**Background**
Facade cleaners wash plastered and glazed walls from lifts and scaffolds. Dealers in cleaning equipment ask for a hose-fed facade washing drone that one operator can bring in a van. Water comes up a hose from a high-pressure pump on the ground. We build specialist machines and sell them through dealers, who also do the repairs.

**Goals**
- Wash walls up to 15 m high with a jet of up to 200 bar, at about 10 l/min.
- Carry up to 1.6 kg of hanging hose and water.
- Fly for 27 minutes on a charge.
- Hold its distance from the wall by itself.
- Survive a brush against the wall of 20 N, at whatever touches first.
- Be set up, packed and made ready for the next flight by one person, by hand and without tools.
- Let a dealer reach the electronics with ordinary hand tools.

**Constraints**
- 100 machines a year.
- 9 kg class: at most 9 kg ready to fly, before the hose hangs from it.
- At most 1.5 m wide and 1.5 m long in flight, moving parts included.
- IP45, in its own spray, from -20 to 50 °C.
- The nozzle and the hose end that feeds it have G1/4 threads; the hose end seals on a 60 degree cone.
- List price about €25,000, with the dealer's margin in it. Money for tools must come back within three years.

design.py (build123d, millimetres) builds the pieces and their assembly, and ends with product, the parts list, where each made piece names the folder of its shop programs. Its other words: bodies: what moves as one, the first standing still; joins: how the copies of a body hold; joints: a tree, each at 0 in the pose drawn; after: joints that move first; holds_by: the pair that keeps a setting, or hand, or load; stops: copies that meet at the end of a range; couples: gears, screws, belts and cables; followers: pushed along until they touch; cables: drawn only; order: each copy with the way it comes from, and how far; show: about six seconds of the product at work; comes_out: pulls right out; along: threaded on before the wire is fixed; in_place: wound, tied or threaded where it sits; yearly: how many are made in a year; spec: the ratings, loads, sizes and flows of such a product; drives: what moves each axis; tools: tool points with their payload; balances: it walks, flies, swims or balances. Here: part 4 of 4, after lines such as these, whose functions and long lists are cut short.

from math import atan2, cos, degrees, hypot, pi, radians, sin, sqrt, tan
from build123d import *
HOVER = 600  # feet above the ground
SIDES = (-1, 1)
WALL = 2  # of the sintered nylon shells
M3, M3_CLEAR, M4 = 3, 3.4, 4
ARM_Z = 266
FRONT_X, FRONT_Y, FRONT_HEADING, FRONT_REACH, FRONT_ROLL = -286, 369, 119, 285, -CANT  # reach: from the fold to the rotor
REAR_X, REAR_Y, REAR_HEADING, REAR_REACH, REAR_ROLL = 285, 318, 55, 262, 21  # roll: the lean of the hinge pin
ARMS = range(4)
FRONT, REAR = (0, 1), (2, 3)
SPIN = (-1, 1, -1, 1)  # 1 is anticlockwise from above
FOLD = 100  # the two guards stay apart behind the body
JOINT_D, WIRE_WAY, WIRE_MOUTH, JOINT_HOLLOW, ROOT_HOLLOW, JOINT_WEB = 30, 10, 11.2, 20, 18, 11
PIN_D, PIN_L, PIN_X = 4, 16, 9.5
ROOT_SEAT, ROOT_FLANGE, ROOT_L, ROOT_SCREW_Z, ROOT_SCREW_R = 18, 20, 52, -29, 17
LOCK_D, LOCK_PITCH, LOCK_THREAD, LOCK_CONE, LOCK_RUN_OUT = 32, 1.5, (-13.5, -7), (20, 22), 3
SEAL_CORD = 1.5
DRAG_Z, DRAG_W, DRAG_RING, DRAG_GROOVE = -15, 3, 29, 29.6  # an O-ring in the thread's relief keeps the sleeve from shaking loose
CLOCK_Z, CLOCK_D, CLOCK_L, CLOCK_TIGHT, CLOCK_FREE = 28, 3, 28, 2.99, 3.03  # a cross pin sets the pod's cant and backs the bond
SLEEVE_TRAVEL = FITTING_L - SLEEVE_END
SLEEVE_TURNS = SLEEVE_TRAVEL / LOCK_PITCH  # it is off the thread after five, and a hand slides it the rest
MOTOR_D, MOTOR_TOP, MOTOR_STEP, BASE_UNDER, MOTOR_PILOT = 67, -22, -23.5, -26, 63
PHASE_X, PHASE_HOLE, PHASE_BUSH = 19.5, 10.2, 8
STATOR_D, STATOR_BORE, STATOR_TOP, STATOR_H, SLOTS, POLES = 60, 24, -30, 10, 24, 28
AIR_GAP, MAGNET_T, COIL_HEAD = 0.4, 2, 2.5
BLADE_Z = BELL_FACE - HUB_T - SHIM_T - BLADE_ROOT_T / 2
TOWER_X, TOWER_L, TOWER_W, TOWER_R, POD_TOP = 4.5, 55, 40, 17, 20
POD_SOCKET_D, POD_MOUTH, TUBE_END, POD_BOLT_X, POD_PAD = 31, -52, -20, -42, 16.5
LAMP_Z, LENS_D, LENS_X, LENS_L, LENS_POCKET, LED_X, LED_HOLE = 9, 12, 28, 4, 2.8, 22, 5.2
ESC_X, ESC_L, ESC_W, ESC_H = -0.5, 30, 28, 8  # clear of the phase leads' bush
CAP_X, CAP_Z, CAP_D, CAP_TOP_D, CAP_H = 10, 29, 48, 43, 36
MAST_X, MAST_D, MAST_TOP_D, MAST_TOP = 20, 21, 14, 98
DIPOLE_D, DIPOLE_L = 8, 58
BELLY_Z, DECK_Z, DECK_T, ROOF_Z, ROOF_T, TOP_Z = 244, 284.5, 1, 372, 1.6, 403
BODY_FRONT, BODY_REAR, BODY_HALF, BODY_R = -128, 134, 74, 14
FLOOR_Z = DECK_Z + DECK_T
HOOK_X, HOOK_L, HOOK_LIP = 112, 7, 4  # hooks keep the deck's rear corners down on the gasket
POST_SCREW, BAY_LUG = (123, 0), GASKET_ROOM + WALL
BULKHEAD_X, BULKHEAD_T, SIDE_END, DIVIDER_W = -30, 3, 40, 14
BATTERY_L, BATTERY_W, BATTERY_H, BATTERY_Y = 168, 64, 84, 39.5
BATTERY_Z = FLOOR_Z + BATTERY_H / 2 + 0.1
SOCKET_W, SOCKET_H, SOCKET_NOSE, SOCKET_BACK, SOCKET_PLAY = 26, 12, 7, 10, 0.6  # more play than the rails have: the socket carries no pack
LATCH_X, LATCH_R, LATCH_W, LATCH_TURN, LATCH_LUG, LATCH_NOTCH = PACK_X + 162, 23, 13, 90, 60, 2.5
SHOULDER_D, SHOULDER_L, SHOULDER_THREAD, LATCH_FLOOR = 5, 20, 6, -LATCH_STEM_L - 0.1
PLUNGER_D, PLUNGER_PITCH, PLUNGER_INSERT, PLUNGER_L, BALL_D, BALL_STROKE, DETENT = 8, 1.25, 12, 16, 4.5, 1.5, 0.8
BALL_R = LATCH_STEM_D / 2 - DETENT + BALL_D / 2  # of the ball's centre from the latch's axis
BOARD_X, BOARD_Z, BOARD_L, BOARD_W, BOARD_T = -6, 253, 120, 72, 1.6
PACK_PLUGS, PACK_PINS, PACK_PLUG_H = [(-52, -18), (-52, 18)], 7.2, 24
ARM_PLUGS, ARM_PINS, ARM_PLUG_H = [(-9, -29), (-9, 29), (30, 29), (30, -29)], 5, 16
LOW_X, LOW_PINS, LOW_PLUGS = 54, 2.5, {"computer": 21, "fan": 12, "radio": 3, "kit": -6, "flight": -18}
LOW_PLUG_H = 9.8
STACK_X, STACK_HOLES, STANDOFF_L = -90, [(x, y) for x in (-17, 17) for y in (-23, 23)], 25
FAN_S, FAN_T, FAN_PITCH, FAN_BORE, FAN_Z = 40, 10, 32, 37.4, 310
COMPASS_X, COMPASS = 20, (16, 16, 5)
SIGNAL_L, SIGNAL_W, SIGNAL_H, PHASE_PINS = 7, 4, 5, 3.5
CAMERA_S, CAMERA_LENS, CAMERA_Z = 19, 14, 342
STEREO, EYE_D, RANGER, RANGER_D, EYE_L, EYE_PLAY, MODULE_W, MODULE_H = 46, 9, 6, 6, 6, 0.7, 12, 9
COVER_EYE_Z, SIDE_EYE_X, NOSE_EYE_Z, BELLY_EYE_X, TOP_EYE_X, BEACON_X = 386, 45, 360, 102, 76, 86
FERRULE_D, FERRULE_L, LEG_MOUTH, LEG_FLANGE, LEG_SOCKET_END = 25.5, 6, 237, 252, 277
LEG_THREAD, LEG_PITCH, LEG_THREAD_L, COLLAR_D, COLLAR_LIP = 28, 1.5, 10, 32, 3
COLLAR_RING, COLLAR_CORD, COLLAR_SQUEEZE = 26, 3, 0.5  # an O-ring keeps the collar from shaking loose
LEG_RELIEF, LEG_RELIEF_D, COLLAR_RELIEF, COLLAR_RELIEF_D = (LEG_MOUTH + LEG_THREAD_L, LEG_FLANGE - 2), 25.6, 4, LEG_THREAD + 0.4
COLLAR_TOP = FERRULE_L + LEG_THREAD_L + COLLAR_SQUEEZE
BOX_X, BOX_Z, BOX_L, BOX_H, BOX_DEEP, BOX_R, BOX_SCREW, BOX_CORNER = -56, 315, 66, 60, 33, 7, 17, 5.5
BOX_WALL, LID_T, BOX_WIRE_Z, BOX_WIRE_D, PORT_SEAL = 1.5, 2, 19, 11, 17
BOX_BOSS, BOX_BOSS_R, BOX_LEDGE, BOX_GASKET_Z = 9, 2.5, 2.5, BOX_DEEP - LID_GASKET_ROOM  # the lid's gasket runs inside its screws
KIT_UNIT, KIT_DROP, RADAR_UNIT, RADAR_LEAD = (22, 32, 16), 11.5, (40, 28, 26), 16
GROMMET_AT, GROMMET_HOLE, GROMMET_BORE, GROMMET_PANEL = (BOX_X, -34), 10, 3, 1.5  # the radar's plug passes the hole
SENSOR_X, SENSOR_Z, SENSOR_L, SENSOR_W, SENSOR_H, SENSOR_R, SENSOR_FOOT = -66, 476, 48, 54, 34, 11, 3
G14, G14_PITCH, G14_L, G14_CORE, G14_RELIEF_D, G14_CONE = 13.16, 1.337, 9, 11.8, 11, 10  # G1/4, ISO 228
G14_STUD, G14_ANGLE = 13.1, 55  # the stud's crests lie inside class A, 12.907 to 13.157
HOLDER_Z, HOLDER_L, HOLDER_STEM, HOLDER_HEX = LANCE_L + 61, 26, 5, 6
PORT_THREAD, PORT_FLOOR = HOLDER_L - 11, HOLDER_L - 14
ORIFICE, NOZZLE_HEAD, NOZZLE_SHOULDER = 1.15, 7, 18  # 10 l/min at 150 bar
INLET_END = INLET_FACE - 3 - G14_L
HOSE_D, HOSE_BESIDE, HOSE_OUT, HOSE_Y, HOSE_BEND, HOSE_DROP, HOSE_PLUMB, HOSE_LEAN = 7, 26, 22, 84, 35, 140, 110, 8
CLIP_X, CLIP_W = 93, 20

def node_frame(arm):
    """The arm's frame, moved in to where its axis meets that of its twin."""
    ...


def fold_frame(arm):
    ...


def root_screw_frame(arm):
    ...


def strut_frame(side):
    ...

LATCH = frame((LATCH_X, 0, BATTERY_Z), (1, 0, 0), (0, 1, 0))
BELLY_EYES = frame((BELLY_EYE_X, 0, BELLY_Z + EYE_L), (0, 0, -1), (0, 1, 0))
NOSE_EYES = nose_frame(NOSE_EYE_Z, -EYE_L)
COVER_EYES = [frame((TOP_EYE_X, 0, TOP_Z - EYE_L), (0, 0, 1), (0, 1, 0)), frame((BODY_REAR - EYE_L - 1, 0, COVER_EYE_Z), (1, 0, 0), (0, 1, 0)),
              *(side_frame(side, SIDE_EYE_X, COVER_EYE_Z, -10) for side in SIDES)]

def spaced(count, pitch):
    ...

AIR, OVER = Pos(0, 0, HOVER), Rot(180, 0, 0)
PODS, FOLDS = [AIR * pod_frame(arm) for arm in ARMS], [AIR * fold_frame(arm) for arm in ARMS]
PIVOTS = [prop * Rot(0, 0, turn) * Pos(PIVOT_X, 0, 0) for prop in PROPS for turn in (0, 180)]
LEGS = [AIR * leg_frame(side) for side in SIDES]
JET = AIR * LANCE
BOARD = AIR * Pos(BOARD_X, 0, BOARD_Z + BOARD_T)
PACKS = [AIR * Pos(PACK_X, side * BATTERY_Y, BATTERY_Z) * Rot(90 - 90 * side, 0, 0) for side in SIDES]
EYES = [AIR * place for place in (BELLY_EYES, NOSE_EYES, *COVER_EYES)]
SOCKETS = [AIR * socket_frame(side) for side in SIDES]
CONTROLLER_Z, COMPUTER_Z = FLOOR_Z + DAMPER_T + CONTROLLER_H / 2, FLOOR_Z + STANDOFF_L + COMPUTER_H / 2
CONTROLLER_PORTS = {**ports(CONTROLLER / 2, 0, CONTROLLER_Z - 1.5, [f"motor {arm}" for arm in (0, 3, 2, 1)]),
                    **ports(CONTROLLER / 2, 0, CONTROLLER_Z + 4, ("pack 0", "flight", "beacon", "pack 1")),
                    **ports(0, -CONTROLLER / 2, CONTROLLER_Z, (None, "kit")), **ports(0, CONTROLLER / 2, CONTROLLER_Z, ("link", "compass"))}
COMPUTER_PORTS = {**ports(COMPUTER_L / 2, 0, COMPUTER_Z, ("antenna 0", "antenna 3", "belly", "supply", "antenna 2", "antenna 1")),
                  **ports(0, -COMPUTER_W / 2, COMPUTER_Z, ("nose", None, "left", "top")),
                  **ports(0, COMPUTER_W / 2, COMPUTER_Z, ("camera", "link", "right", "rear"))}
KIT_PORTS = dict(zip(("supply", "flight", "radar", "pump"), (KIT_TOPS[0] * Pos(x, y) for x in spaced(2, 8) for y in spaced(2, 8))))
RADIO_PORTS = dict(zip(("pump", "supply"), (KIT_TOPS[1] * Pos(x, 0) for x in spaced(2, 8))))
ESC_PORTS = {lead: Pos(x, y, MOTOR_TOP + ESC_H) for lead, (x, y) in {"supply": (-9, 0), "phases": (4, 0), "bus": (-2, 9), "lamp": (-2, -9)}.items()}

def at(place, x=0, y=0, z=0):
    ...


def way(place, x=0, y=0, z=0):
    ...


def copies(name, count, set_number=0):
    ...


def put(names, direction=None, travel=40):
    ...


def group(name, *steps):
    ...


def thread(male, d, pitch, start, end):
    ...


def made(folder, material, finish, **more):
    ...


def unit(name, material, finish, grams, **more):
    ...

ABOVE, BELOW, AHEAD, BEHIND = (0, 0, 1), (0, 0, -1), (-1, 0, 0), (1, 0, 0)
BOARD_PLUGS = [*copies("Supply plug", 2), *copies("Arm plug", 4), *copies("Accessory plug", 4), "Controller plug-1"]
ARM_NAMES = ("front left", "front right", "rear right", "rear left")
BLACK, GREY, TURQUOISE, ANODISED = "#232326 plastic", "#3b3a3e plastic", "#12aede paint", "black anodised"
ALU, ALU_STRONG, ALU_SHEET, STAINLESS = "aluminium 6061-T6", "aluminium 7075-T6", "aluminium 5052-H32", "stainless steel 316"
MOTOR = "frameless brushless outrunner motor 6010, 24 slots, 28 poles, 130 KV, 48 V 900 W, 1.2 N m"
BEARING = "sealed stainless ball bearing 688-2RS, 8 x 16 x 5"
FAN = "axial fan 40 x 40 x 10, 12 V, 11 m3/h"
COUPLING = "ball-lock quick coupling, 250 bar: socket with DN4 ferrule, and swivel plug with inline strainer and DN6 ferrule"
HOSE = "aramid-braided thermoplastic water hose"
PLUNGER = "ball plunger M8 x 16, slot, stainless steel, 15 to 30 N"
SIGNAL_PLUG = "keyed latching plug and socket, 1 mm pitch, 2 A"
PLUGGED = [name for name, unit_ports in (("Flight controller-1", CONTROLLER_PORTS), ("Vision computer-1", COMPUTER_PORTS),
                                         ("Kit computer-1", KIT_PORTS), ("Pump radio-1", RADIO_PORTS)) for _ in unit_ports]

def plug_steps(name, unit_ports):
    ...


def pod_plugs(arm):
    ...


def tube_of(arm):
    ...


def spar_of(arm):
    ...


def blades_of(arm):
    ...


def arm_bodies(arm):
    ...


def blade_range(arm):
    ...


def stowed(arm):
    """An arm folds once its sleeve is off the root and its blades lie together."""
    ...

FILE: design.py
def arm_joints(arm):
    name, fold, up = ARM_NAMES[arm], FOLDS[arm], way(PODS[arm], z=1)
    first = {joint: value for other in ARMS[arm + 1:] for joint, value in {**stowed(other), f"{ARM_NAMES[other]} fold": FOLD}.items()}
    return [
        {"name": f"{name} fold", "type": "hinge", "on": "body", "moves": f"{name} arm", "at": at(fold, PIN_X), "axis": way(fold, y=1), "range": [0, FOLD],
         "after": {**first, **stowed(arm)}, "holds_by": [f"Lock sleeve-{arm + 1}", f"Arm root-{arm + 1}"]},  # open; folded, the disc springs brake it
        {"name": f"{name} lock", "type": "turn-slide", "on": f"{name} arm", "moves": f"{name} sleeve", "at": at(fold),
         "axis": way(fold, z=1), "range": {"turn": [0, 360 * SLEEVE_TURNS], "slide": [0, SLEEVE_TRAVEL]}},
        {"name": f"{name} rotor", "type": "hinge", "on": f"{name} arm", "moves": f"{name} rotor",
         "at": at(PODS[arm], z=STATOR_TOP - STATOR_H / 2), "axis": up},
        *({"name": f"{name} blade {k + 1}", "type": "hinge", "on": f"{name} rotor", "moves": f"{name} blade {k + 1}",
           "at": at(PIVOTS[2 * arm + k], z=BLADE_Z), "axis": up,
           "range": blade_range(arm), "holds_by": [copies("Pivot washer", 4, arm)[2 * k + 1], blade]} for k, blade in enumerate(blades_of(arm))),
    ]


def arm_joins(arm):
    n, m, pod = arm + 1, arm % 2 + 1, f"Motor pod-{arm + 1}"
    joins = [[spar_of(arm), "Chassis-1", "glue"], [f"Arm root-{n}", spar_of(arm), "glue"], [f"Hinge pin-{n}", f"Arm root-{n}", "press"],
             [tube_of(arm), f"Arm fitting-{n}", "glue"], [f"Tube pin-{n}", f"Arm fitting-{n}", "press"],
             [tube_of(arm), pod, "glue"], [f"Sleeve stop ring-{n}", tube_of(arm), "glue"], [f"Pod gasket-{n}", pod, "glue"],
             [f"Lamp lens-{n}", pod, "glue"], [f"Lamp-{n}", pod, "glue"], *([plug, f"Motor controller-{n}", "solder"] for plug in pod_plugs(arm)),
             [f"Motor stator-{n}", f"Motor base-{n}", "glue"],
             [f"Motor rotor-{n}", f"Motor bell-{n}", "glue"], [f"Motor shaft-{n}", f"Motor bell-{n}", "press"],
             [f"Phase lead bush-{n}", f"Motor base-{n}", "glue"],
             *([ring, f"Motor base-{n}", "press"] for ring in copies("Bearing outer ring", 2, arm))]  # with retaining compound against the heat
    if arm in REAR:
        return joins + [[f"{piece}-{m}", f"Rear pod lid-{m}", "glue"] for piece in ("Satellite antenna", "Antenna cap")]
    struts, posts = [*copies("Guard side strut", 2, arm), f"Guard middle strut-{m}"], [f"Guard {which} post-{m}" for which in ("right", "left", "middle")]
    return joins + [[f"Radio antenna-{m}", f"Front pod lid-{m}", "glue"],
                    *([strut, node, "glue"] for strut, end in zip(struts, posts) for node in (f"Guard hub-{m}", end)),
                    *([f"Guard chord-{m}", end, "glue"] for end in posts[:2]), *([wire, end, "glue"] for wire in copies("Guard hoop", 2, arm) for end in posts)]


def guard_steps(arm):
    n, pod, sides = arm + 1, PODS[arm], [way(PODS[arm] * strut_frame(side), z=1) for side in SIDES]
    return [group(f"guard {n}", put(f"Guard hub-{n}"), *(put(strut, outward) for strut, outward in zip(copies("Guard side strut", 2, arm), sides)),
                  put(f"Guard middle strut-{n}", way(pod, 1)), put(f"Guard right post-{n}", sides[0]),
                  put(f"Guard left post-{n}", sides[1]), put(f"Guard middle post-{n}", way(pod, 1)),
                  put(f"Guard chord-{n}", way(pod, y=1), 530), put(copies("Guard hoop", 2, arm), way(pod, 1), 160))]


def arm_steps(arm):
    n, m, outward, inward = arm + 1, arm % 2 + 1, way(PODS[arm], 1), way(PODS[arm], -1)
    up, down = way(PODS[arm], z=1), way(PODS[arm], z=-1)
    bearings = list(zip(copies("Bearing outer ring", 2, arm), copies("Bearing inner ring", 2, arm)))
    washers = copies("Pivot washer", 4, arm)
    if arm in FRONT:
        aside = [*guard_steps(arm), group(f"lid {n}", put(f"Front pod lid-{m}"), put(f"Radio antenna-{m}", down, 90))]
    else:
        aside = [group(f"lid {n}", put(f"Rear pod lid-{m}"), put(f"Satellite antenna-{m}", up), put(f"Antenna cap-{m}", up, 50))]
    tip = [put(f"Pod gasket-{n}", up), put(f"@lid {n}", up),
           *(put(screw, way(PODS[arm], y=side)) for screw, side in zip(copies("Lid screw", 2, arm), SIDES)),
           *([put(f"@guard {n}", up, 220)] if arm in FRONT else [])]
    return [
        group(f"hinge {n}", put(f"Arm root-{n}"), put(f"Sleeve O-ring-{n}", outward), put(f"Arm fitting-{n}", outward),
              put(copies("Fold spring", 2, arm), way(FOLDS[arm], 1)), put(f"Hinge pin-{n}", way(FOLDS[arm], y=1)),
              put(f"Lock sleeve-{n}", outward, 80), put(spar_of(arm), inward)),
        put(f"@hinge {n}", outward, 120), put(f"Root screw-{n}", way(root_screw_frame(arm), z=1)),
        group(f"bell {n}", put(f"Motor bell-{n}"), put(f"Motor shaft-{n}", up), put(f"Motor rotor-{n}", up)),
        group(f"motor {n}", put(f"Motor base-{n}"), put(bearings[0], up), put(f"Bearing spacer-{n}", down),
              put(bearings[1], down), put(f"Motor stator-{n}", down), put(f"@bell {n}", down),
              put(f"Shaft circlip-{n}", up), put(f"Phase lead bush-{n}", up), put(f"Motor controller-{n}", up),
              put(copies("Controller screw", 2, arm), up), put(pod_plugs(arm), up)),
        *aside,
        group(f"pod {n}", put(f"Motor pod-{n}"), {"put": [f"Lamp-{n}"], "path": [way(PODS[arm], -12), way(PODS[arm], z=30)]}, put(f"Lamp lens-{n}", outward),
              put(tube_of(arm), inward, 50), put(f"Sleeve stop ring-{n}", inward, 50),
              put(f"@motor {n}", down), put(copies("Base screw, thread lock", 4, arm), up, 60), *tip,
              put(f"Pod bolt-{n}", up, 130), put(f"Pod nut-{n}", down, 90)),
        put(f"@pod {n}", outward, 60), put(f"Tube pin-{n}", way(FOLDS[arm], 1)),
        # Blades are paired to 0.05 g, and each propeller is balanced to G6.3 by sanding the heavier tip
        group(f"propeller {n}", put(f"Propeller hub-{n}"), put(washers[::2], down), put(blades_of(arm), down),
              put(washers[1::2], down), put(copies("Pivot wave washer", 2, arm), down),
              put(f"Hub strap-{n}", down), put(copies("Pivot screw, thread lock", 2, arm), down)),
    ]


def leg_steps(k):
    n, up, down, along, back = k + 1, way(LEGS[k], z=1), way(LEGS[k], z=-1), way(LEGS[k], 1), way(LEGS[k], -1)
    feet = copies("Skid foot", 2, k)
    return [put(f"Leg socket-{n}", down), put(f"Leg key screw-{n}", way(LEGS[k], y=1)), put(f"Collar O-ring-{n}", down),
            group(f"leg {n}", put(f"Leg tee-{n}"), put(f"Skid-{n}", along, 200),
                  *([put("Hose clip-1", along, 100)] if k else []),
                  put(feet[0], back), put(feet[1], along),
                  put(f"Leg strut-{n}", up), *([put("Coupling clamp-1", up, 130)] if k else []),
                  put(f"Leg collar-{n}", up, 60), put(f"Leg ferrule-{n}", up, 60)),
            put(f"@leg {n}", down, 60)]


def side_steps(k):
    n, outward, module = k + 1, (0, SIDES[k], 0), ("Kit computer-1", "Pump radio-1")[k]
    return [group(f"module {n}", put(module), *plug_steps(module, (KIT_PORTS, RADIO_PORTS)[k])),
            put(f"Side plate-{n}", outward), put(copies("Plate screw", 3, k)[0], outward), put(f"Port seal-{n}", outward),
            put(f"Side box-{n}", outward), put(copies("Box screw", 2, k), outward, 60),
            {"put": [f"@module {n}"], "path": [[0, 0, BOX_LEDGE], [0, 50 * SIDES[k], 0]]},
            put(f"Box gasket-{n}", outward), put(f"Side box lid-{n}", outward), put(copies("Box lid screw", 4, k), outward)]


def eye_step(k):
    return {"put": [f"Vision module-{k}"], "path": [way(EYES[k], z=-EYE_L - 1), [0, 0, -100]]}


def cable(d, colour, corners, arm=None):
    """A cable through corners, each rounded to a little over three diameters. One that goes out along an arm has its last points on the arm."""
    corners, through = [Vector(*corner) for corner in corners], []
    ways = [(b - a).normalized() for a, b in zip(corners, corners[1:])]
    for k, corner in enumerate(corners):
        before, after = ways[max(k - 1, 0)], ways[min(k, len(ways) - 1)]
        back = 3.3 * d * tan(radians(before.get_angle(after)) / 2)
        outboard = arm is not None and (corner - FOLDS[arm].position).dot(Vector(*way(FOLDS[arm], z=1))) > 0
        for point, heading in ((corner - before * back, before), (corner + after * back, after)) if back > 0.05 else ((corner, after),):
            through.append([f"{ARM_NAMES[arm]} arm" if outboard else "body", [round(v, 2) for v in point], [round(v, 4) for v in heading]])
    return {"d": d, "finish": f"{colour} rubber", "through": through}


POLES_OF_A_PAIR = ((1, "red"), (-1, "black"))
POWER_LEAD = 2.4  # 14 AWG fine-stranded ETFE wire; through the fold an arm's leads share a braided sleeve
SLACK_LEGS, SLACK_SWING = 8, 8  # the leads lie in waves in the tube, and give the fold its 21 mm
LOOM_Z, RISER_X = 277, -44  # the loom runs under the deck and rises through its window


def aloft(*corners):
    return [at(AIR, *corner) for corner in corners]


def into(port, run=11, shift=0):
    """The last straight of a lead, into its signal plug."""
    return [at(port, shift, z=SIGNAL_H + run), at(port, shift, z=SIGNAL_H)]


def up_to(port, x, z, shift=0):
    """From under the deck up through its window, and forward into a plug on the stack."""
    corner, end = into(port, x - port.position.X - SIGNAL_H, shift)
    return [at(AIR, x, corner[1], z), corner, end]


def arm_cables(arm):
    pod, fold, (plug_x, plug_y), across = PODS[arm], FOLDS[arm], ARM_PLUGS[arm], -1 if arm in FRONT else 1
    reach, node = FRONT_REACH if arm in FRONT else REAR_REACH, (fold_frame(arm).position - node_frame(arm).position).length
    supply, phases, bus, lamp = (pod * port for port in ESC_PORTS.values())
    plug_side, plug_z = ARM_PINS / 2 + 0.3, ARM_PLUG_H - 2.5

    def in_arm(x, y, past_bolt):
        """From the board's well to the pod; x and y place the lead in the fold's wire way."""
        step, turn = (reach - CLOCK_Z + POD_MOUTH) / SLACK_LEGS, at(fold, x, y, 4 - node)
        well = [RISER_X + 8, *turn[1:]] if arm in FRONT else [BOARD_X + BOARD_L / 2, turn[1], turn[2] + 1.5]
        return [well, turn, at(fold, x, y, -ROOT_FLANGE), at(fold, x, y, JOINT_WEB),
                *(at(fold, x, y - SLACK_SWING * (-1) ** k, CLOCK_Z + k * step) for k in range(SLACK_LEGS)), at(pod, POD_MOUTH, *past_bolt)]

    def from_stack(port, x, way_out):
        """Down into the well, and along it to the arm's node."""
        *_, y, z = way_out[0]
        if arm in REAR:
            return [*up_to(port, x, LOOM_Z - 3)[::-1], [BOARD_X, y, HOVER + LOOM_Z - 3], *way_out]
        return [*up_to(port, x, FLOOR_Z)[::-1], [x, y, z], *way_out[1:]]

    antenna = [at(pod, -14, -4, 6), at(pod, 2, 0, 6), at(pod, MAST_X, 0, POD_TOP + 2), at(pod, MAST_X, 0, MAST_TOP - 3 - DIPOLE_L)
               ] if arm in FRONT else [at(pod, 8, -4, 6), at(pod, 8, -4, CAP_Z)]
    return [
        *(cable(POWER_LEAD, colour, [*(at(BOARD, plug_x + x * across, plug_y + pole * ARM_PINS / 2, plug_z) for x in (plug_side, 12)),
                                     *in_arm(0, 1.4 * pole, (3.5 * pole, 0)), at(pod, POD_BOLT_X + 6, 3.5 * pole),
                                     *(at(supply, x, pole * ARM_PINS / 2, plug_z) for x in (-12, -plug_side))], arm) for pole, colour in POLES_OF_A_PAIR),
        cable(2, "grey", [*from_stack(CONTROLLER_PORTS[f"motor {arm}"], RISER_X - 5, in_arm(-2.4, 0, (4, 4))), at(pod, TUBE_END, 5, 4), *into(bus, 12)], arm),
        cable(1.2, "grey", [*from_stack(COMPUTER_PORTS[f"antenna {arm}"], RISER_X - 2, in_arm(2, 0, (-4, 6))), *antenna], arm),
        *(cable(POWER_LEAD, "black", [at(phases, plug_side, pin, plug_z), *(at(pod, PHASE_X + x, y, z) for z in (MOTOR_TOP + ESC_H + plug_z, STATOR_TOP + COIL_HEAD))], arm)
          for pin, (x, y) in zip(spaced(3, PHASE_PINS), ((1, -1.8), (-2.1, 0), (1, 1.8)))),
        *(cable(1, colour, [at(pod, LED_X - 4, pole * 1.3, LAMP_Z), at(pod, 12, pole * 1.3, LAMP_Z), *into(lamp, 13, pole)], arm) for pole, colour in POLES_OF_A_PAIR),
    ]


def body_cables():
    board_top, low_x, port_z, well_rear, cables = BOARD_Z + BOARD_T, BOARD_X + LOW_X, BOX_Z + BOX_WIRE_Z, BOARD_X + BOARD_L / 2, []

    def to_box(port, x, y, z, shift=0):
        """From y in the nose through a side wall, at x and z from the middle of its hole, and down into a plug."""
        end, side = at(port, shift, z=SIGNAL_H), 1 if port.position.Y > 0 else -1
        return [*aloft((BOX_X + x, y, port_z + z), (BOX_X + x, side * (BODY_HALF - WALL), port_z + z), (*end[:2], port_z + z)), end]

    def from_tail(start, y, z, port, shift=0):
        """Up from the belly, forward through the rear node and along the well."""
        return [*aloft(start, (start[0], y, ARM_Z + z), (well_rear, y, ARM_Z + z), (well_rear - 24, y, LOOM_Z + 3)), *up_to(port, RISER_X + 2, LOOM_Z + 3, shift)]

    for pole, colour in POLES_OF_A_PAIR:
        for side, socket, (x, y) in zip(SIDES, SOCKETS, PACK_PLUGS):
            pin, run = (BOARD_X + x, y + side * pole * PACK_PINS / 2), BOARD_X + x - BULKHEAD_X
            cables.append(cable(4, colour, [*aloft((*pin, board_top + PACK_PLUG_H), (*pin, FLOOR_Z + 4)),
                                            *(at(socket, pole * SOCKET_W / 4, z=z) for z in (run, -SOCKET_BACK))]))
        shift = pole * LOW_PINS / 2
        y = {**{plug: middle + shift for plug, middle in LOW_PLUGS.items()}, "gauge": LOW_PLUGS["flight"] + 3 * shift}
        ends = {
            "computer": up_to(COMPUTER_PORTS["supply"], RISER_X, LOOM_Z, shift),
            "fan": aloft((RISER_X, y["fan"], LOOM_Z), (RISER_X, y["fan"], FLOOR_Z + 8 + shift), (RISER_X, 56, FLOOR_Z + 8 + shift),
                         (BODY_FRONT + 11, 48, FAN_Z + shift), (BODY_FRONT + 11, FAN_S / 2, FAN_Z + shift)),
            **{lead: [*aloft((RISER_X, y[lead], LOOM_Z), (RISER_X, y[lead], COMPUTER_Z + 4)), *to_box(port, shift, y[lead] + 10 * side, -2.5, shift)]
               for lead, port, side in (("kit", KIT_PORTS["supply"], -1), ("radio", RADIO_PORTS["supply"], 1))},
            **{lead: up_to(CONTROLLER_PORTS["flight"], RISER_X, LOOM_Z, pin * pole) for lead, pin in (("flight", 0.7), ("gauge", 2.1))},
        }
        cables += [cable(1.3, colour, [*aloft((low_x, y[plug], board_top + LOW_PLUG_H), (low_x, y[plug], LOOM_Z)), *end]) for plug, end in ends.items()]
        cables.append(cable(1, colour, from_tail((BEACON_X, shift, BELLY_Z + 1 + LENS_X - LED_X + 4), shift, -1.5, CONTROLLER_PORTS["beacon"], shift)))
    belly, nose, top, rear, left, right = [tuple((place * Pos(0, 0, -MODULE_H)).position) for place in (BELLY_EYES, NOSE_EYES, *COVER_EYES)]
    x = {lead: port.position.X for lead, port in COMPUTER_PORTS.items()}
    cameras = {
        "nose": ((nose[0], -44, nose[2] - 2), (x["nose"], -44, nose[2] - 2)),
        "camera": ((BODY_FRONT + WALL + 12, 0, CAMERA_Z), (x["camera"], 0, CAMERA_Z), (x["camera"], 44, CAMERA_Z)),
        "top": ((top[0] - MODULE_W / 2, -10, top[2] + 3), (x["top"], -10, top[2] + 3)),
        "rear": ((rear[0], 10, rear[2] - 3), (x["rear"], 10, rear[2] - 3)),
        **{lead: (eyes, (eyes[0], side * 22, eyes[2]), (x[lead], side * 22, eyes[2])) for side, lead, eyes in zip(SIDES, ("left", "right"), (left, right))},
    }
    compass, kit, compass_z = into(CONTROLLER_PORTS["compass"], 26), into(CONTROLLER_PORTS["kit"], 26), TOP_Z - WALL - COMPASS[2] / 2
    return [
        *cables, *(cable(2, "black", [*aloft(*corners), *into(COMPUTER_PORTS[lead])]) for lead, corners in cameras.items()),
        cable(2, "black", from_tail(belly, 0, 1.5, COMPUTER_PORTS["belly"])),
        cable(2, "grey", [*into(COMPUTER_PORTS["link"])[::-1], *into(CONTROLLER_PORTS["link"], 21)]),
        cable(2, "grey", [*aloft((COMPASS_X - COMPASS[0] / 2, 0, compass_z), (RISER_X, 0, compass_z), (*compass[0][:2], ROOF_Z)), *compass]),
        *(cable(2, "grey", [at(socket, z=-SOCKET_BACK), at(socket, z=-SOCKET_BACK - 10), *into(CONTROLLER_PORTS[f"pack {k}"], 14)]) for k, socket in enumerate(SOCKETS)),
        cable(2, "grey", [*kit[::-1], *to_box(KIT_PORTS["flight"], -2.8, kit[0][1] - 8, 0.5)]),
        cable(2, "grey", [*to_box(KIT_PORTS["pump"], 2.8, -10, 0)[::-1], *to_box(RADIO_PORTS["pump"], 2.8, 10, 0)]),
        cable(GROMMET_BORE, "black", [*aloft((SENSOR_X + RADAR_LEAD, 0, SENSOR_Z + WALL), (SENSOR_X + RADAR_LEAD, 0, SENSOR_Z - 14), (*GROMMET_AT, SENSOR_Z - 24)),
                                      *to_box(KIT_PORTS["radar"], 0, GROMMET_AT[1], 2.5)]),
    ]


product = {
    "name": "Hose-fed facade washing quadrotor drone",
    "yearly": 100,
    "balances": True,
    "pieces": {
        "Chassis": made("chassis", "PA12", GREY),
        "Belly hatch": made("belly_hatch", "PA12", GREY),
        "Hatch gasket": made("hatch_gasket", "foam", "black rubber"),
        "Deck": made("deck", ALU_SHEET, ANODISED),
        "Deck coaming": made("deck_coaming", "PA12", GREY),
        "Pack seal": made("pack_seal", "foam", "black rubber"),
        "Body gasket": made("body_gasket", "foam", "black rubber"),
        "Nose gasket": made("nose_gasket", "foam", "black rubber"),
        "Battery bay": made("battery_bay", "PA12", GREY),
        "Battery rail": made("battery_rail", "PA12", GREY),
        "Top cover": made("top_cover", "PA12", GREY),
        "Battery latch": made("battery_latch", "PA12", BLACK),
        "Vent cover": made("vent_cover", "PA12", BLACK),
        "Air filter": made("air_filter", "fabric", "black fabric"),  # open, water-repellent polyester mesh
        "Outlet filter": made("outlet_filter", "fabric", "black fabric"),
        "Damper pad": made("damper_pad", "foam", "black rubber"),
        "Heat sink": made("heat_sink", "aluminium 6063-T6", "aluminium"),
        "Power board": made("power_board", "FR4", "green plastic"),
        "Front spar": made("front_spar", ALU_STRONG, ANODISED),
        "Rear spar": made("rear_spar", ALU_STRONG, ANODISED),
        "Arm root": made("arm_root", ALU_STRONG, ANODISED, threads=[thread(True, LOCK_D, LOCK_PITCH, *LOCK_THREAD)]),
        "Arm fitting": made("arm_fitting", ALU_STRONG, ANODISED),
        "Lock sleeve": made("lock_sleeve", ALU, ANODISED, threads=[thread(False, LOCK_D, LOCK_PITCH, *LOCK_THREAD)]),
        "Sleeve stop ring": made("sleeve_stop_ring", "PA12", BLACK),
        "Front arm tube": made("front_arm_tube", ALU_STRONG, TURQUOISE),
        "Rear arm tube": made("rear_arm_tube", ALU_STRONG, TURQUOISE),
        "Motor pod": made("motor_pod", "PA12", BLACK),
        "Pod gasket": made("pod_gasket", "foam", "black rubber"),
        "Front pod lid": made("front_pod_lid", "PA12", BLACK),
        "Rear pod lid": made("rear_pod_lid", "PA12", BLACK),
        "Antenna cap": made("antenna_cap", "PA12", "#5d5f63 plastic"),
        "Lamp lens": made("lamp_lens", "acrylic", "clear green"),
        "Beacon lens": made("lamp_lens", "acrylic", "clear"),
        "Motor base": made("motor_base", ALU, ANODISED),
        "Motor bell": made("motor_bell", ALU_STRONG, ANODISED),
        "Motor shaft": made("motor_shaft", "stainless steel 420", "stainless steel"),
        "Bearing spacer": made("bearing_spacer", "stainless steel 303", "stainless steel"),
        "Propeller hub": made("propeller_hub", ALU_STRONG, ANODISED),
        "Hub strap": made("hub_strap", ALU_STRONG, ANODISED),
        "Propeller blade CCW": made("blade_ccw", "PA6-GF30", BLACK),
        "Propeller blade CW": made("blade_cw", "PA6-GF30", BLACK),
        "Guard hub": made("guard_hub", "PA12", BLACK),
        "Guard side strut": made("guard_side_strut", ALU_STRONG, ANODISED),
        "Guard middle strut": made("guard_middle_strut", ALU_STRONG, ANODISED),
        "Guard middle post": made("guard_middle_post", "PA12", BLACK),
        "Guard left post": made("guard_left_post", "PA12", BLACK),
        "Guard right post": made("guard_right_post", "PA12", BLACK),
        "Guard chord": made("guard_chord", ALU_STRONG, ANODISED),
        "Guard hoop": made("guard_hoop", ALU, ANODISED),
        "Leg socket": made("leg_socket", ALU, ANODISED, threads=[thread(True, LEG_THREAD, LEG_PITCH, LEG_MOUTH, LEG_MOUTH + LEG_THREAD_L)]),
        "Leg strut": made("leg_strut", ALU_STRONG, TURQUOISE),
        "Leg ferrule": made("leg_ferrule", ALU, ANODISED),
        "Leg collar": made("leg_collar", ALU, ANODISED, threads=[thread(False, LEG_THREAD, LEG_PITCH, COLLAR_RELIEF, COLLAR_TOP)]),
        "Leg tee": made("leg_tee", "PA12", BLACK),
        "Skid": made("skid", ALU_STRONG, TURQUOISE),
        "Skid foot": made("skid_foot", "rubber EPDM", "black rubber"),
        "Side plate": made("side_plate", ALU_STRONG, TURQUOISE),
        "Port seal": made("port_seal", "foam", "black rubber"),
        "Side box": made("side_box", "PA12", TURQUOISE),
        "Box gasket": made("box_gasket", "foam", "black rubber"),
        "Side box lid": made("side_box_lid", "PA12", TURQUOISE),
        "Lance saddle": made("lance_saddle", "PA12", TURQUOISE),
        "Lance clamp": made("lance_clamp", ALU, TURQUOISE),
        "Radar pedestal": made("radar_pedestal", "PA12", BLACK),
        "Radome": made("radome", "PA12", BLACK),
        "Belly plate": made("belly_plate", ALU_STRONG, TURQUOISE),
        "Lance tube": made("lance_tube", ALU_STRONG, TURQUOISE),
        "Lance end plug": made("lance_end_plug", "PA12", BLACK),
        "Nozzle shroud": made("nozzle_shroud", "PA12", BLACK),
        "Lance inlet": made("lance_inlet", STAINLESS, "stainless steel", threads=[thread(True, G14_STUD, G14_PITCH, INLET_END, INLET_END + G14_L)]),
        "Pressure pipe": made("pressure_pipe", STAINLESS, "stainless steel"),
        "Pipe damper": made("pipe_damper", "foam", "black rubber"),
        "Nozzle holder": made("nozzle_holder", STAINLESS, "stainless steel", threads=[thread(False, G14, G14_PITCH, PORT_THREAD, HOLDER_L)]),
        "Bow hub": made("bow_hub", "PA12", BLACK),
        "Bow rod": made("bow_rod", ALU_STRONG, ANODISED),
        "Bow tip": made("bow_tip", "PA12", BLACK),
        "Coupling clamp": made("coupling_clamp", "PA12", BLACK),
        "Hose clip": made("hose_clip", "PA12", TURQUOISE),

        "Battery": unit("lithium polymer flight battery 12S, 46.2 V, 5.9 Ah, 274 Wh, in a hard case with protection board, switch and thermistor",
                        "PC-ABS", "#2bbfe8 plastic", 1350),
        "Battery socket": unit("blade battery connector with sprung blades and data pins, 60 V 60 A", "PA6-GF30", BLACK, 12),
        "Supply plug": unit("XT60 plug and socket, 60 A", "PA6", "yellow plastic", 7),
        "Arm plug": unit("XT30 plug and socket, 30 A", "PA6", "yellow plastic", 2),
        "Pod supply plug": unit("XT30 plug and socket, 30 A", "PA6", "yellow plastic", 2),
        "Phase plug": unit("MR30 plug and socket, 3 ways, 30 A", "PA6", "yellow plastic", 2.4),
        **{name: unit(SIGNAL_PLUG, "PA6", "white plastic", 0.2) for name in ("Signal plug", "Pod signal plug")},  # the antennas' are coaxial
        "Accessory plug": unit("JST XH plug and socket, 2 ways, 3 A", "PA6", "white plastic", 0.5),
        "Controller plug": unit("JST XH plug and socket, 4 ways, 3 A", "PA6", "white plastic", 0.8),
        "Flight controller": unit("flight controller module with doubled IMU and barometer, 5 V 2 W", "aluminium", "orange paint", 35),
        "Compass": unit("three-axis compass module, potted, 5 V 0.05 W", "epoxy", "dark green plastic", 2),
        "Vision computer": unit("vision, RTK and radio computer module, 12 V 12 W", "aluminium", "dark grey paint", 45),
        "Vision module": unit("stereo camera and infrared ranger module, sealed, 5 V 0.5 W", "PC", "#101418 plastic", 16),
        "Belly vision module": unit("short stereo camera and infrared ranger module, sealed, 5 V 0.5 W", "PC", "#101418 plastic", 9),
        "Pilot camera": unit("pilot camera 19 mm, sealed, 5 V 1 W", "PC", "#101418 plastic", 9),
        "Fan frame": unit(FAN, "pbt, glass-filled", "black plastic", 9.9),
        "Fan impeller": unit(FAN, "pbt, glass-filled", "dark grey plastic", 6.8),
        "Motor stator": unit(MOTOR, "copper on silicon steel", "copper", 125),
        "Motor rotor": unit(MOTOR, "steel with neodymium magnets", "black paint", 57),
        "Bearing outer ring": unit(BEARING, "stainless steel 420", "stainless steel", 2.6),
        "Bearing inner ring": unit(BEARING, "stainless steel 420", "stainless steel", 1.3),
        "Motor controller": unit("sensorless field-oriented speed controller (ESC), potted, 80 V 40 A, CAN, with lamp output",
                                 "epoxy", "dark green plastic", 20),
        "Radio antenna": unit("dipole antenna 2.4 and 5.8 GHz", "PC", "grey plastic", 4),
        "Satellite antenna": unit("helical GNSS RTK antenna", "PC", "white plastic", 14),
        "Wall radar": unit("77 GHz radar distance sensor, 12 V 2 W", "PBT-GF30", "grey plastic", 40),
        "Kit computer": unit("payload computer module, potted, 12 V 2 W", "epoxy", "dark green plastic", 20),
        "Pump radio": unit("radio remote module for the ground pump, potted, 12 V 0.5 W", "epoxy", "dark green plastic", 18),
        "Jet nozzle": unit("solid jet nozzle G1/4, orifice 1.15, 275 bar", STAINLESS, "stainless steel", 15, threads=[thread(True, G14, G14_PITCH, 0, -G14_L)]),
        "Nozzle sealing ring": unit("sealing ring G1/4, 13.3 x 17 x 1", "copper", "copper", 0.8),
        "Hose elbow": unit("90 degree hose end DN4 with G1/4 swivel nut, 250 bar", STAINLESS, "stainless steel", 36,
                           threads=[thread(False, G14, G14_PITCH, INLET_END, INLET_END + G14_L - 1)]),
        "Quick coupling": unit(COUPLING, STAINLESS, "black paint", 55),
        "Strainer": unit(COUPLING, STAINLESS, TURQUOISE, 70),  # plug, swivel and strainer are sold apart and screwed together
        "Lance hose": unit(HOSE + " DN4, 250 bar, 300 mm", "TPU", "black rubber", 10),
        "Supply hose": unit(HOSE + " DN6, 250 bar, from the ground pump", "TPU", "black rubber", 49),  # only its last 850 mm
        "Hose stop": unit("crimp sleeve for a 10 mm hose, 14 x 10 x 10", "aluminium", "aluminium", 2),
        "Grommet": unit("rubber grommet, blind, for a 10 mm hole, 10 x 7, 1.5 mm panel", "rubber EPDM", "black rubber", 0.72, flexible=True),
        "Phase lead bush": unit("nylon cable bush 10 x 8 x 4", "PA6", "white plastic", 0.13),
        "Standoff": unit("hexagon standoff M3 x 25, female-female, 5.5 across flats, aluminium", "aluminium", "aluminium", 1.5,
                         threads=[thread(False, M3, 0.5, 0, 8), thread(False, M3, 0.5, STANDOFF_L, STANDOFF_L - 8)]),
        "Shaft circlip": unit("shaft circlip DIN 471 8 x 0.8, groove 7.6 x 0.9", "stainless spring steel 301", "stainless steel", 0.24, flexible=True),
        "Pivot washer": unit("shim ring 8 x 14 x 0.5, stainless, DIN 988", "stainless steel 304", "stainless steel", 0.4),
        "Pivot wave washer": unit("wave spring washer 8 x 14 x 0.15, for 8 mm shaft, 25 N", "stainless spring steel 301", "stainless steel", 0.12, flexible=True),
        "Latch shoulder screw": unit("shoulder screw 5 x 20, M4, stainless", "stainless steel 304", "stainless steel", 5.5,
                                     threads=[thread(True, M4, 0.7, 0, -SHOULDER_THREAD)]),
        "Latch plunger": unit(PLUNGER, "stainless steel 303", "stainless steel", 4.8, threads=[thread(True, PLUNGER_D, PLUNGER_PITCH, 0, PLUNGER_L)]),
        "Plunger ball": unit(PLUNGER, "stainless steel 420", "stainless steel", 0.37),
        "Fold spring": unit("disc spring DIN 2093 A, 8 x 4.2 x 0.4, 210 N", "stainless spring steel 301", "stainless steel", 0.11, flexible=True),
        "Cover washer": {"bought": "NYLON M3"},
        "Lamp": {"bought": "LED 5", "finish": "#40ff90 plastic"},
        "Beacon lamp": {"bought": "LED 5", "finish": "#ffb060 plastic"},
        **{name: {"bought": f"ORING {bore}x{cord}", "material": "rubber EPDM", "finish": "black rubber"} for name, bore, cord in (
            ("Sleeve O-ring", DRAG_RING, SEAL_CORD), ("Collar O-ring", COLLAR_RING, COLLAR_CORD))},
        **{name: {"bought": size} for size, names in {
            "INSERT M3x5": ("Board insert", "Bay insert", "Arch insert", "Cradle insert", "Belly insert", "Cover insert"),
            "INSERT M4x6": ("Latch insert",),
            "INSERT M8x12": ("Plunger insert",),
        }.items() for name in names},
        # Every machine screw without a lock nut goes in with medium thread lock, the latch's too
        **{name: {"bought": size, "material": "stainless steel 304", "finish": "stainless steel"} for size, names in {
            "ISO4762 M3x8": ("Board screw", "Standoff screw", "Root screw", "Base screw, thread lock", "Leg key screw",
                             "Plate screw", "Box screw", "Pedestal screw", "Belly screw", "Hatch screw", "Saddle screw", "Pivot screw, thread lock"),
            "ISO4762 M3x12": ("Computer screw", "Clamp screw", "Controller screw", "Hub screw, thread lock"),
            "ISO4762 M3x25": ("Coupling screw",),
            "ISO4762 M3x40": ("Pod bolt",),
            "ISO10511 M3": ("Pod nut", "Coupling nut"),
            "TAPPING 2.9x9.5": ("Deck screw", "Cover screw", "Lid screw", "Box lid screw", "Radome screw", "Socket screw"),
            "TAPPING 2.9x13": ("Bay screw",),
            "TAPPING 4.2x13": ("Vent screw",),
            "ISO2338 4x16": ("Hinge pin",),
            "ISO2338 3x28": ("Tube pin",),
        }.items() for name in names},
    },
    "bodies": {"body": ["Chassis-1"], "latch": ["Battery latch-1"], "detent": ["Plunger ball-1"], "left battery": ["Battery-1"], "right battery": ["Battery-2"],
               **{name: members for arm in ARMS for name, members in arm_bodies(arm).items()}},
    "joins": [
        *(join for arm in ARMS for join in arm_joins(arm)),
        *([copy, holder, "press"] for name, count, holder in (  # the inserts are knurled and melted in
            ("Board insert", 4, "Belly hatch-1"), ("Belly insert", 10, "Chassis-1"), ("Bay insert", 6, "Battery bay-1"), ("Latch insert", 1, "Battery bay-1"),
            ("Plunger insert", 1, "Battery bay-1"), ("Cover insert", 2, "Top cover-1"), ("Arch insert", 4, "Lance saddle-1"), ("Cradle insert", 6, "Lance saddle-1"),
        ) for copy in copies(name, count)),
        *([plug, "Power board-1", "solder"] for plug in BOARD_PLUGS),  # only the socket of each pair; its plug belongs to the lead
        *([plug, holder, "solder"] for plug, holder in zip(copies("Signal plug", len(PLUGGED)), PLUGGED)),
        *([copy, holder, "glue"] for holder, held in {  # foam and mesh are self-adhesive, and modules lie in silicone that peels off
            "Chassis-1": ["Belly vision module-1", "Beacon lens-1", "Beacon lamp-1", "Body gasket-1", "Hatch gasket-1", *copies("Leg socket", 2)],
            "Battery bay-1": ["Vision module-1", "Pilot camera-1", "Nose gasket-1", *copies("Pack seal", 2),
                              *copies("Outlet filter", 2), *copies("Port seal", 2)],
            "Top cover-1": ["Body gasket-2", "Compass-1", *copies("Vision module", 5)[1:]],
            "Deck-1": ["Deck coaming-1"],
            "Damper pad-1": ["Deck-1", "Flight controller-1"],
            "Vision computer-1": ["Heat sink-1"],
            "Side box-1": ["Kit computer-1", "Box gasket-1"],
            "Side box-2": ["Pump radio-1", "Box gasket-2"],
            "Radar pedestal-1": ["Wall radar-1"],
            "Pressure pipe-1": copies("Pipe damper", 2),
            "Lance tube-1": ["Lance end plug-1", "Nozzle shroud-1", "Bow hub-1"],
            "Bow hub-1": copies("Bow rod", 4),
            "Skid-2": ["Hose clip-1"],
            **{f"Bow tip-{k + 1}": copies("Bow rod", 2, k) for k in range(2)},
            **{f"Leg tee-{n}": [f"Leg strut-{n}", f"Skid-{n}"] for n in (1, 2)},
            **{f"Leg strut-{n}": [f"Leg ferrule-{n}"] for n in (1, 2)},
        }.items() for copy in held),
        *([copy, f"Skid-{k + 1}", "press"] for k in range(2) for copy in copies("Skid foot", 2, k)),
        ["Grommet-1", "Top cover-1", "snap"],
        ["Lance inlet-1", "Pressure pipe-1", "weld"], ["Nozzle holder-1", "Pressure pipe-1", "weld"],  # TIG socket welds
        *([copy, "Lance tube-1", "clamp"] for copy in copies("Lance clamp", 2)),
        *(["Coupling clamp-1", held, "clamp"] for held in ("Leg strut-2", "Quick coupling-1")),
        ["Lance hose-1", "Hose elbow-1", "crimp"], ["Lance hose-1", "Quick coupling-1", "crimp"], ["Supply hose-1", "Strainer-1", "crimp"],
        ["Hose stop-1", "Supply hose-1", "crimp"],
    ],
    "joints": [
        *(joint for arm in ARMS for joint in arm_joints(arm)),
        {"name": "battery latch", "type": "hinge", "on": "body", "moves": "latch", "at": at(AIR * LATCH), "axis": list(BEHIND),
         "range": [0, LATCH_TURN], "holds_by": ["Plunger ball-1", "Battery latch-1"]},
        {"name": "latch detent", "type": "slide", "on": "body", "moves": "detent", "at": at(AIR, *POST_SCREW, BATTERY_Z + BALL_R), "axis": list(ABOVE),
         "range": [0, BALL_STROKE]},
        *({"name": f"{name} battery", "type": "slide", "on": "body", "moves": f"{name} battery", "at": at(pack), "axis": list(BEHIND),
           "range": [0, BATTERY_L], "comes_out": True, "after": {"battery latch": LATCH_TURN}}
          for name, pack in zip(("left", "right"), PACKS)),
    ],
    "stops": [
        *({"joint": f"{name} fold", "at": end, "between": [f"Arm fitting-{arm + 1}", f"Arm root-{arm + 1}"]}
          for arm, name in enumerate(ARM_NAMES) for end in (0, FOLD)),
        *({"joint": f"{name} lock.slide", "at": end, "between": [f"Lock sleeve-{arm + 1}", f"{stop}-{arm + 1}"]}
          for arm, name in enumerate(ARM_NAMES) for end, stop in ((0, "Arm fitting"), (SLEEVE_TRAVEL, "Sleeve stop ring"))),
        *({"joint": f"{name} blade {k + 1}", "at": end, "between": [blade, copies("Hub screw, thread lock", 2, arm)[(end < 0) != k]]}
          for arm, name in enumerate(ARM_NAMES) for k, blade in enumerate(blades_of(arm)) for end in blade_range(arm)),
        *({"joint": "battery latch", "at": end, "between": ["Battery latch-1", "Battery bay-1"]} for end in (0, LATCH_TURN)),
    ],
    "couples": [{"follows": f"{name} lock.slide", "drive": f"{name} lock.turn", "ratio": LOCK_PITCH / 360,
                 "between": [f"Arm root-{arm + 1}", f"Lock sleeve-{arm + 1}"]} for arm, name in enumerate(ARM_NAMES)],
    "followers": [{"joint": "latch detent", "between": ["Plunger ball-1", "Battery latch-1"], "toward": -1}],
    # Direct drive: 0.7 N m at 3,000 rpm in hover, of the 1.2 that the motor bears for good. Its 900 W give 1.6 N m and 50 N of thrust at 4,500 rpm, for seconds
    # The rating is for a bell with open windows; with the slots it is to be tested
    "drives": [{"joint": f"{name} rotor", "by": [f"Motor stator-{arm + 1}", f"Motor rotor-{arm + 1}"], "rated": 1.1, "peak": 1.6,
                "speed": 27000, "brake": False} for arm, name in enumerate(ARM_NAMES)],
    # The payload is 18 m of hanging hose with its water
    "tools": [{"on": "Hose clip-1", "at": at(LEGS[1], CLIP_X, HOSE_OUT), "payload_kg": 1.6}],

    # Rails: PACK 42 to 53 V from the two batteries, 24 A in hover and 86 A for seconds, by 12 AWG pairs and XT60 plugs to the power board.
    #        There each pack has a 60 A fuse and an ideal diode before the shunt, so that neither charges the other.
    #        12 V 3 A from the board's first converter: vision computer, fan, kit computer, pump radio.
    #        5 V 3 A from its second: flight controller, which reads the rail's current and voltage and feeds beacon and compass.
    # Each pack reports its cells and temperature to the flight controller by a data lead from its socket.
    # Each motor: PACK, 12 A lasting and 21.5 A at peak, by XT30 plugs and a 14 AWG pair through the fold to the controller in its pod, then an MR30 plug.
    #        A CAN lead from the flight controller commands it, and it feeds the lamp. It senses by the phases, and freewheels above 55 V: no encoder, no brake.
    # Vision modules, pilot camera and antennas: one fixed lead each, plugged into the vision computer.
    # Vision computer: passes the pilot's commands, RTK position and heading, and obstacles to the flight controller by the serial link.
    # Wall radar: to the kit computer, which steers the flight controller by a serial lead and keys the pump radio by another.
    #        The pump on the ground runs only while that radio calls for it, which it does in flight only; the pump has its own stop.
    # An arm's leads get their second plugs once they are threaded. The board is plugged from above before the deck goes on.
    # Leads have 60 mm to spare at the hatch, the cover and the lids
    # The packs have their own switches.
    "cables": [*body_cables(), *(lead for arm in ARMS for lead in arm_cables(arm))],
    "order": [
        put("Chassis-1"), put(copies("Belly insert", 10), BELOW), put("Hatch gasket-1", BELOW),
        {"put": ["Beacon lamp-1"], "path": [[0, 0, 9], [BELLY_EYE_X - BEACON_X, 0, 0], [0, 0, 45]]}, put("Beacon lens-1", BELOW),
        put("Belly vision module-1", ABOVE, 50),
        *(step for arm in ARMS for step in arm_steps(arm)),
        group("board", put("Power board-1"), put(BOARD_PLUGS, ABOVE)),
        group("hatch", put("Belly hatch-1"), put(copies("Board insert", 4), ABOVE), put("@board", ABOVE), put(copies("Board screw", 4), ABOVE)),
        put("@hatch", BELOW, 60), put(copies("Hatch screw", 6), BELOW), put("Belly plate-1", BELOW), put(copies("Belly screw", 4), BELOW),
        group("controller", put("Flight controller-1"), *plug_steps("Flight controller-1", CONTROLLER_PORTS)),
        group("computer", put("Vision computer-1"), *plug_steps("Vision computer-1", COMPUTER_PORTS)),
        group("deck", put("Deck-1"), put("Deck coaming-1", ABOVE), put("Damper pad-1", ABOVE), put("@controller", ABOVE),
              put(copies("Standoff", 4), ABOVE), put(copies("Standoff screw", 4), BELOW),
              put("@computer", ABOVE), put(copies("Computer screw", 4), ABOVE), put("Heat sink-1", ABOVE)),
        put("Body gasket-1", ABOVE), {"put": ["@deck"], "path": [[-HOOK_LIP - 1, 0, 0], [0, 0, 100]]},
        put(copies("Battery rail", 2), ABOVE), put(copies("Deck screw", 8), ABOVE),
        group("bay", put("Battery bay-1"), *(put(copies("Bay insert", 3, k), (0, SIDES[k], 0)) for k in range(2)),
              put("Latch insert-1", BEHIND), put("Plunger insert-1", ABOVE, 60),
              *(put(copies(piece, count), BEHIND, 190) for piece, count in (("Battery socket", 2), ("Socket screw", 4), ("Pack seal", 2))),
              {"put": ["Vision module-1"], "path": [[EYE_L + 1, 0, 0], [0, 0, -20], [15, 0, 0], [0, 0, -80]]},
              {"put": ["Pilot camera-1"], "path": [[15, 0, 0], [0, 0, -80]]}, {"put": ["Fan frame-1", "Fan impeller-1"], "path": [[15, 0, 0], [0, 0, -60]]},
              *({"put": [f"Outlet filter-{k + 1}"], "path": [[0, -15 * SIDES[k], 0], [0, 0, -90]]} for k in range(2)), put("Nose gasket-1", BELOW),
              put("Air filter-1", AHEAD), put("Vent cover-1", AHEAD), put(copies("Vent screw", 4), AHEAD)),
        put("@bay", ABOVE, 100), put(copies("Bay screw", 5), ABOVE, 120), put(["Latch plunger-1", "Plunger ball-1"], ABOVE, 60),
        group("cover", put("Top cover-1"), put(copies("Cover insert", 2), ABOVE), put("Grommet-1", ABOVE), eye_step(3), eye_step(4), eye_step(5),
              put(["Vision module-2", "Compass-1"], BELOW), put("Body gasket-2", BELOW)),
        put("@cover", ABOVE), put(copies("Cover washer", 6), ABOVE), put(copies("Cover screw", 6), ABOVE),
        *(step for k in range(2) for step in leg_steps(k)),
        *(step for k in range(2) for step in side_steps(k)),
        group("saddle", put("Lance saddle-1"), put(copies("Cradle insert", 6), ABOVE), *(put(copies("Arch insert", 2, k), (0, SIDES[k], 0)) for k in range(2))),
        put("@saddle", ABOVE), put(copies("Saddle screw", 2), ABOVE), *(put(copies("Plate screw", 3, k)[1:], (0, SIDES[k], 0)) for k in range(2)),
        group("pipe", put("Pressure pipe-1"), put("Lance inlet-1", BEHIND), put("Nozzle holder-1", AHEAD),
              put("Lance end plug-1", way(JET, y=-1)), put(copies("Pipe damper", 2), way(JET, y=1))),
        group("bow", put("Bow hub-1"), *(put(names, (0, SIDES[k], 0)) for k in range(2) for names in (copies("Bow rod", 2, k), f"Bow tip-{k + 1}"))),
        group("lance", put("Lance tube-1"), put(copies("Lance clamp", 2), BEHIND, 140), put("@bow", AHEAD, 270),
              put("Nozzle shroud-1", AHEAD), put("@pipe", BEHIND, 680), put("Nozzle sealing ring-1", AHEAD), put("Jet nozzle-1", AHEAD)),
        put("@lance", ABOVE), put(copies("Clamp screw", 4), ABOVE),
        put("Radar pedestal-1", ABOVE), put(copies("Pedestal screw", 2), ABOVE, 70), put("Wall radar-1", ABOVE), put("Radome-1", ABOVE),
        *(put(screw, (0, side, 0)) for screw, side in zip(copies("Radome screw", 2), SIDES)),
        put("Hose elbow-1", BEHIND), {"put": ["Quick coupling-1", "Strainer-1"], "path": [way(LEGS[1], z=-58), [0, 50, 0]]},
        put(copies("Coupling screw", 2), way(LEGS[1], y=1)), put(copies("Coupling nut", 2), way(LEGS[1], y=-1)),
        # The hoses come with their ends crimped on, and are bent into place with them
        {"put": ["Lance hose-1"], "in_place": "threaded"}, {"put": ["Supply hose-1"], "in_place": "threaded"},
        {"put": ["Hose stop-1"], "along": "Supply hose-1"},
        *(step for arm in ARMS for step in ({"put": [f"@propeller {arm + 1}"], "path": [way(PODS[arm], z=-120)]},
                                            put(copies("Hub screw, thread lock", 2, arm), way(PODS[arm], z=-1)))),
        put(copies("Battery", 2), BEHIND, 180), put("Battery latch-1", BEHIND), put("Latch shoulder screw-1", BEHIND),
    ],
    "show": [
        {"light": True, "seconds": 0.5},
        {"move": {f"{name} rotor": 360 * hand for name, hand in zip(ARM_NAMES, SPIN)}, "seconds": 1.5},
        {"move": {f"{name} rotor": 2160 * hand for name, hand in zip(ARM_NAMES, SPIN)}, "seconds": 2.5, "steady": True},
        {"move": {f"{ARM_NAMES[arm]} rotor": (3600 if arm in FRONT else 3960) * SPIN[arm] for arm in ARMS}, "seconds": 2, "steady": True},
    ],
    "spec": {
        "grams": 7550,
        "volts": 46.2, "watts": 1100, "run_hours": 0.45, "ip": 45, "rpm": 4500, "use": "outdoor, wet", "celsius": [-20, 50],
        "flows": [{"of": "water", "bar": 200, "in": at(JET, z=INLET_END + 7), "out": at(JET, z=HOLDER_Z + HOLDER_L + NOZZLE_HEAD), "bore": 1}],
        "loads": [{"on": "Jet nozzle-1", "newtons": 38.5, "way": list(BEHIND)}, {"in": "Pressure pipe-1", "bar": 200},
                  {"on": "Hose clip-1", "newtons": 16, "way": list(BELOW)},
                  *({"on": f"Motor base-{arm + 1}", "newtons": 50, "way": way(PODS[arm], z=1)} for arm in ARMS)],
        "mates": [["Lance inlet-1", "G1/4"], ["Nozzle holder-1", "G1/4"]],
    },
}
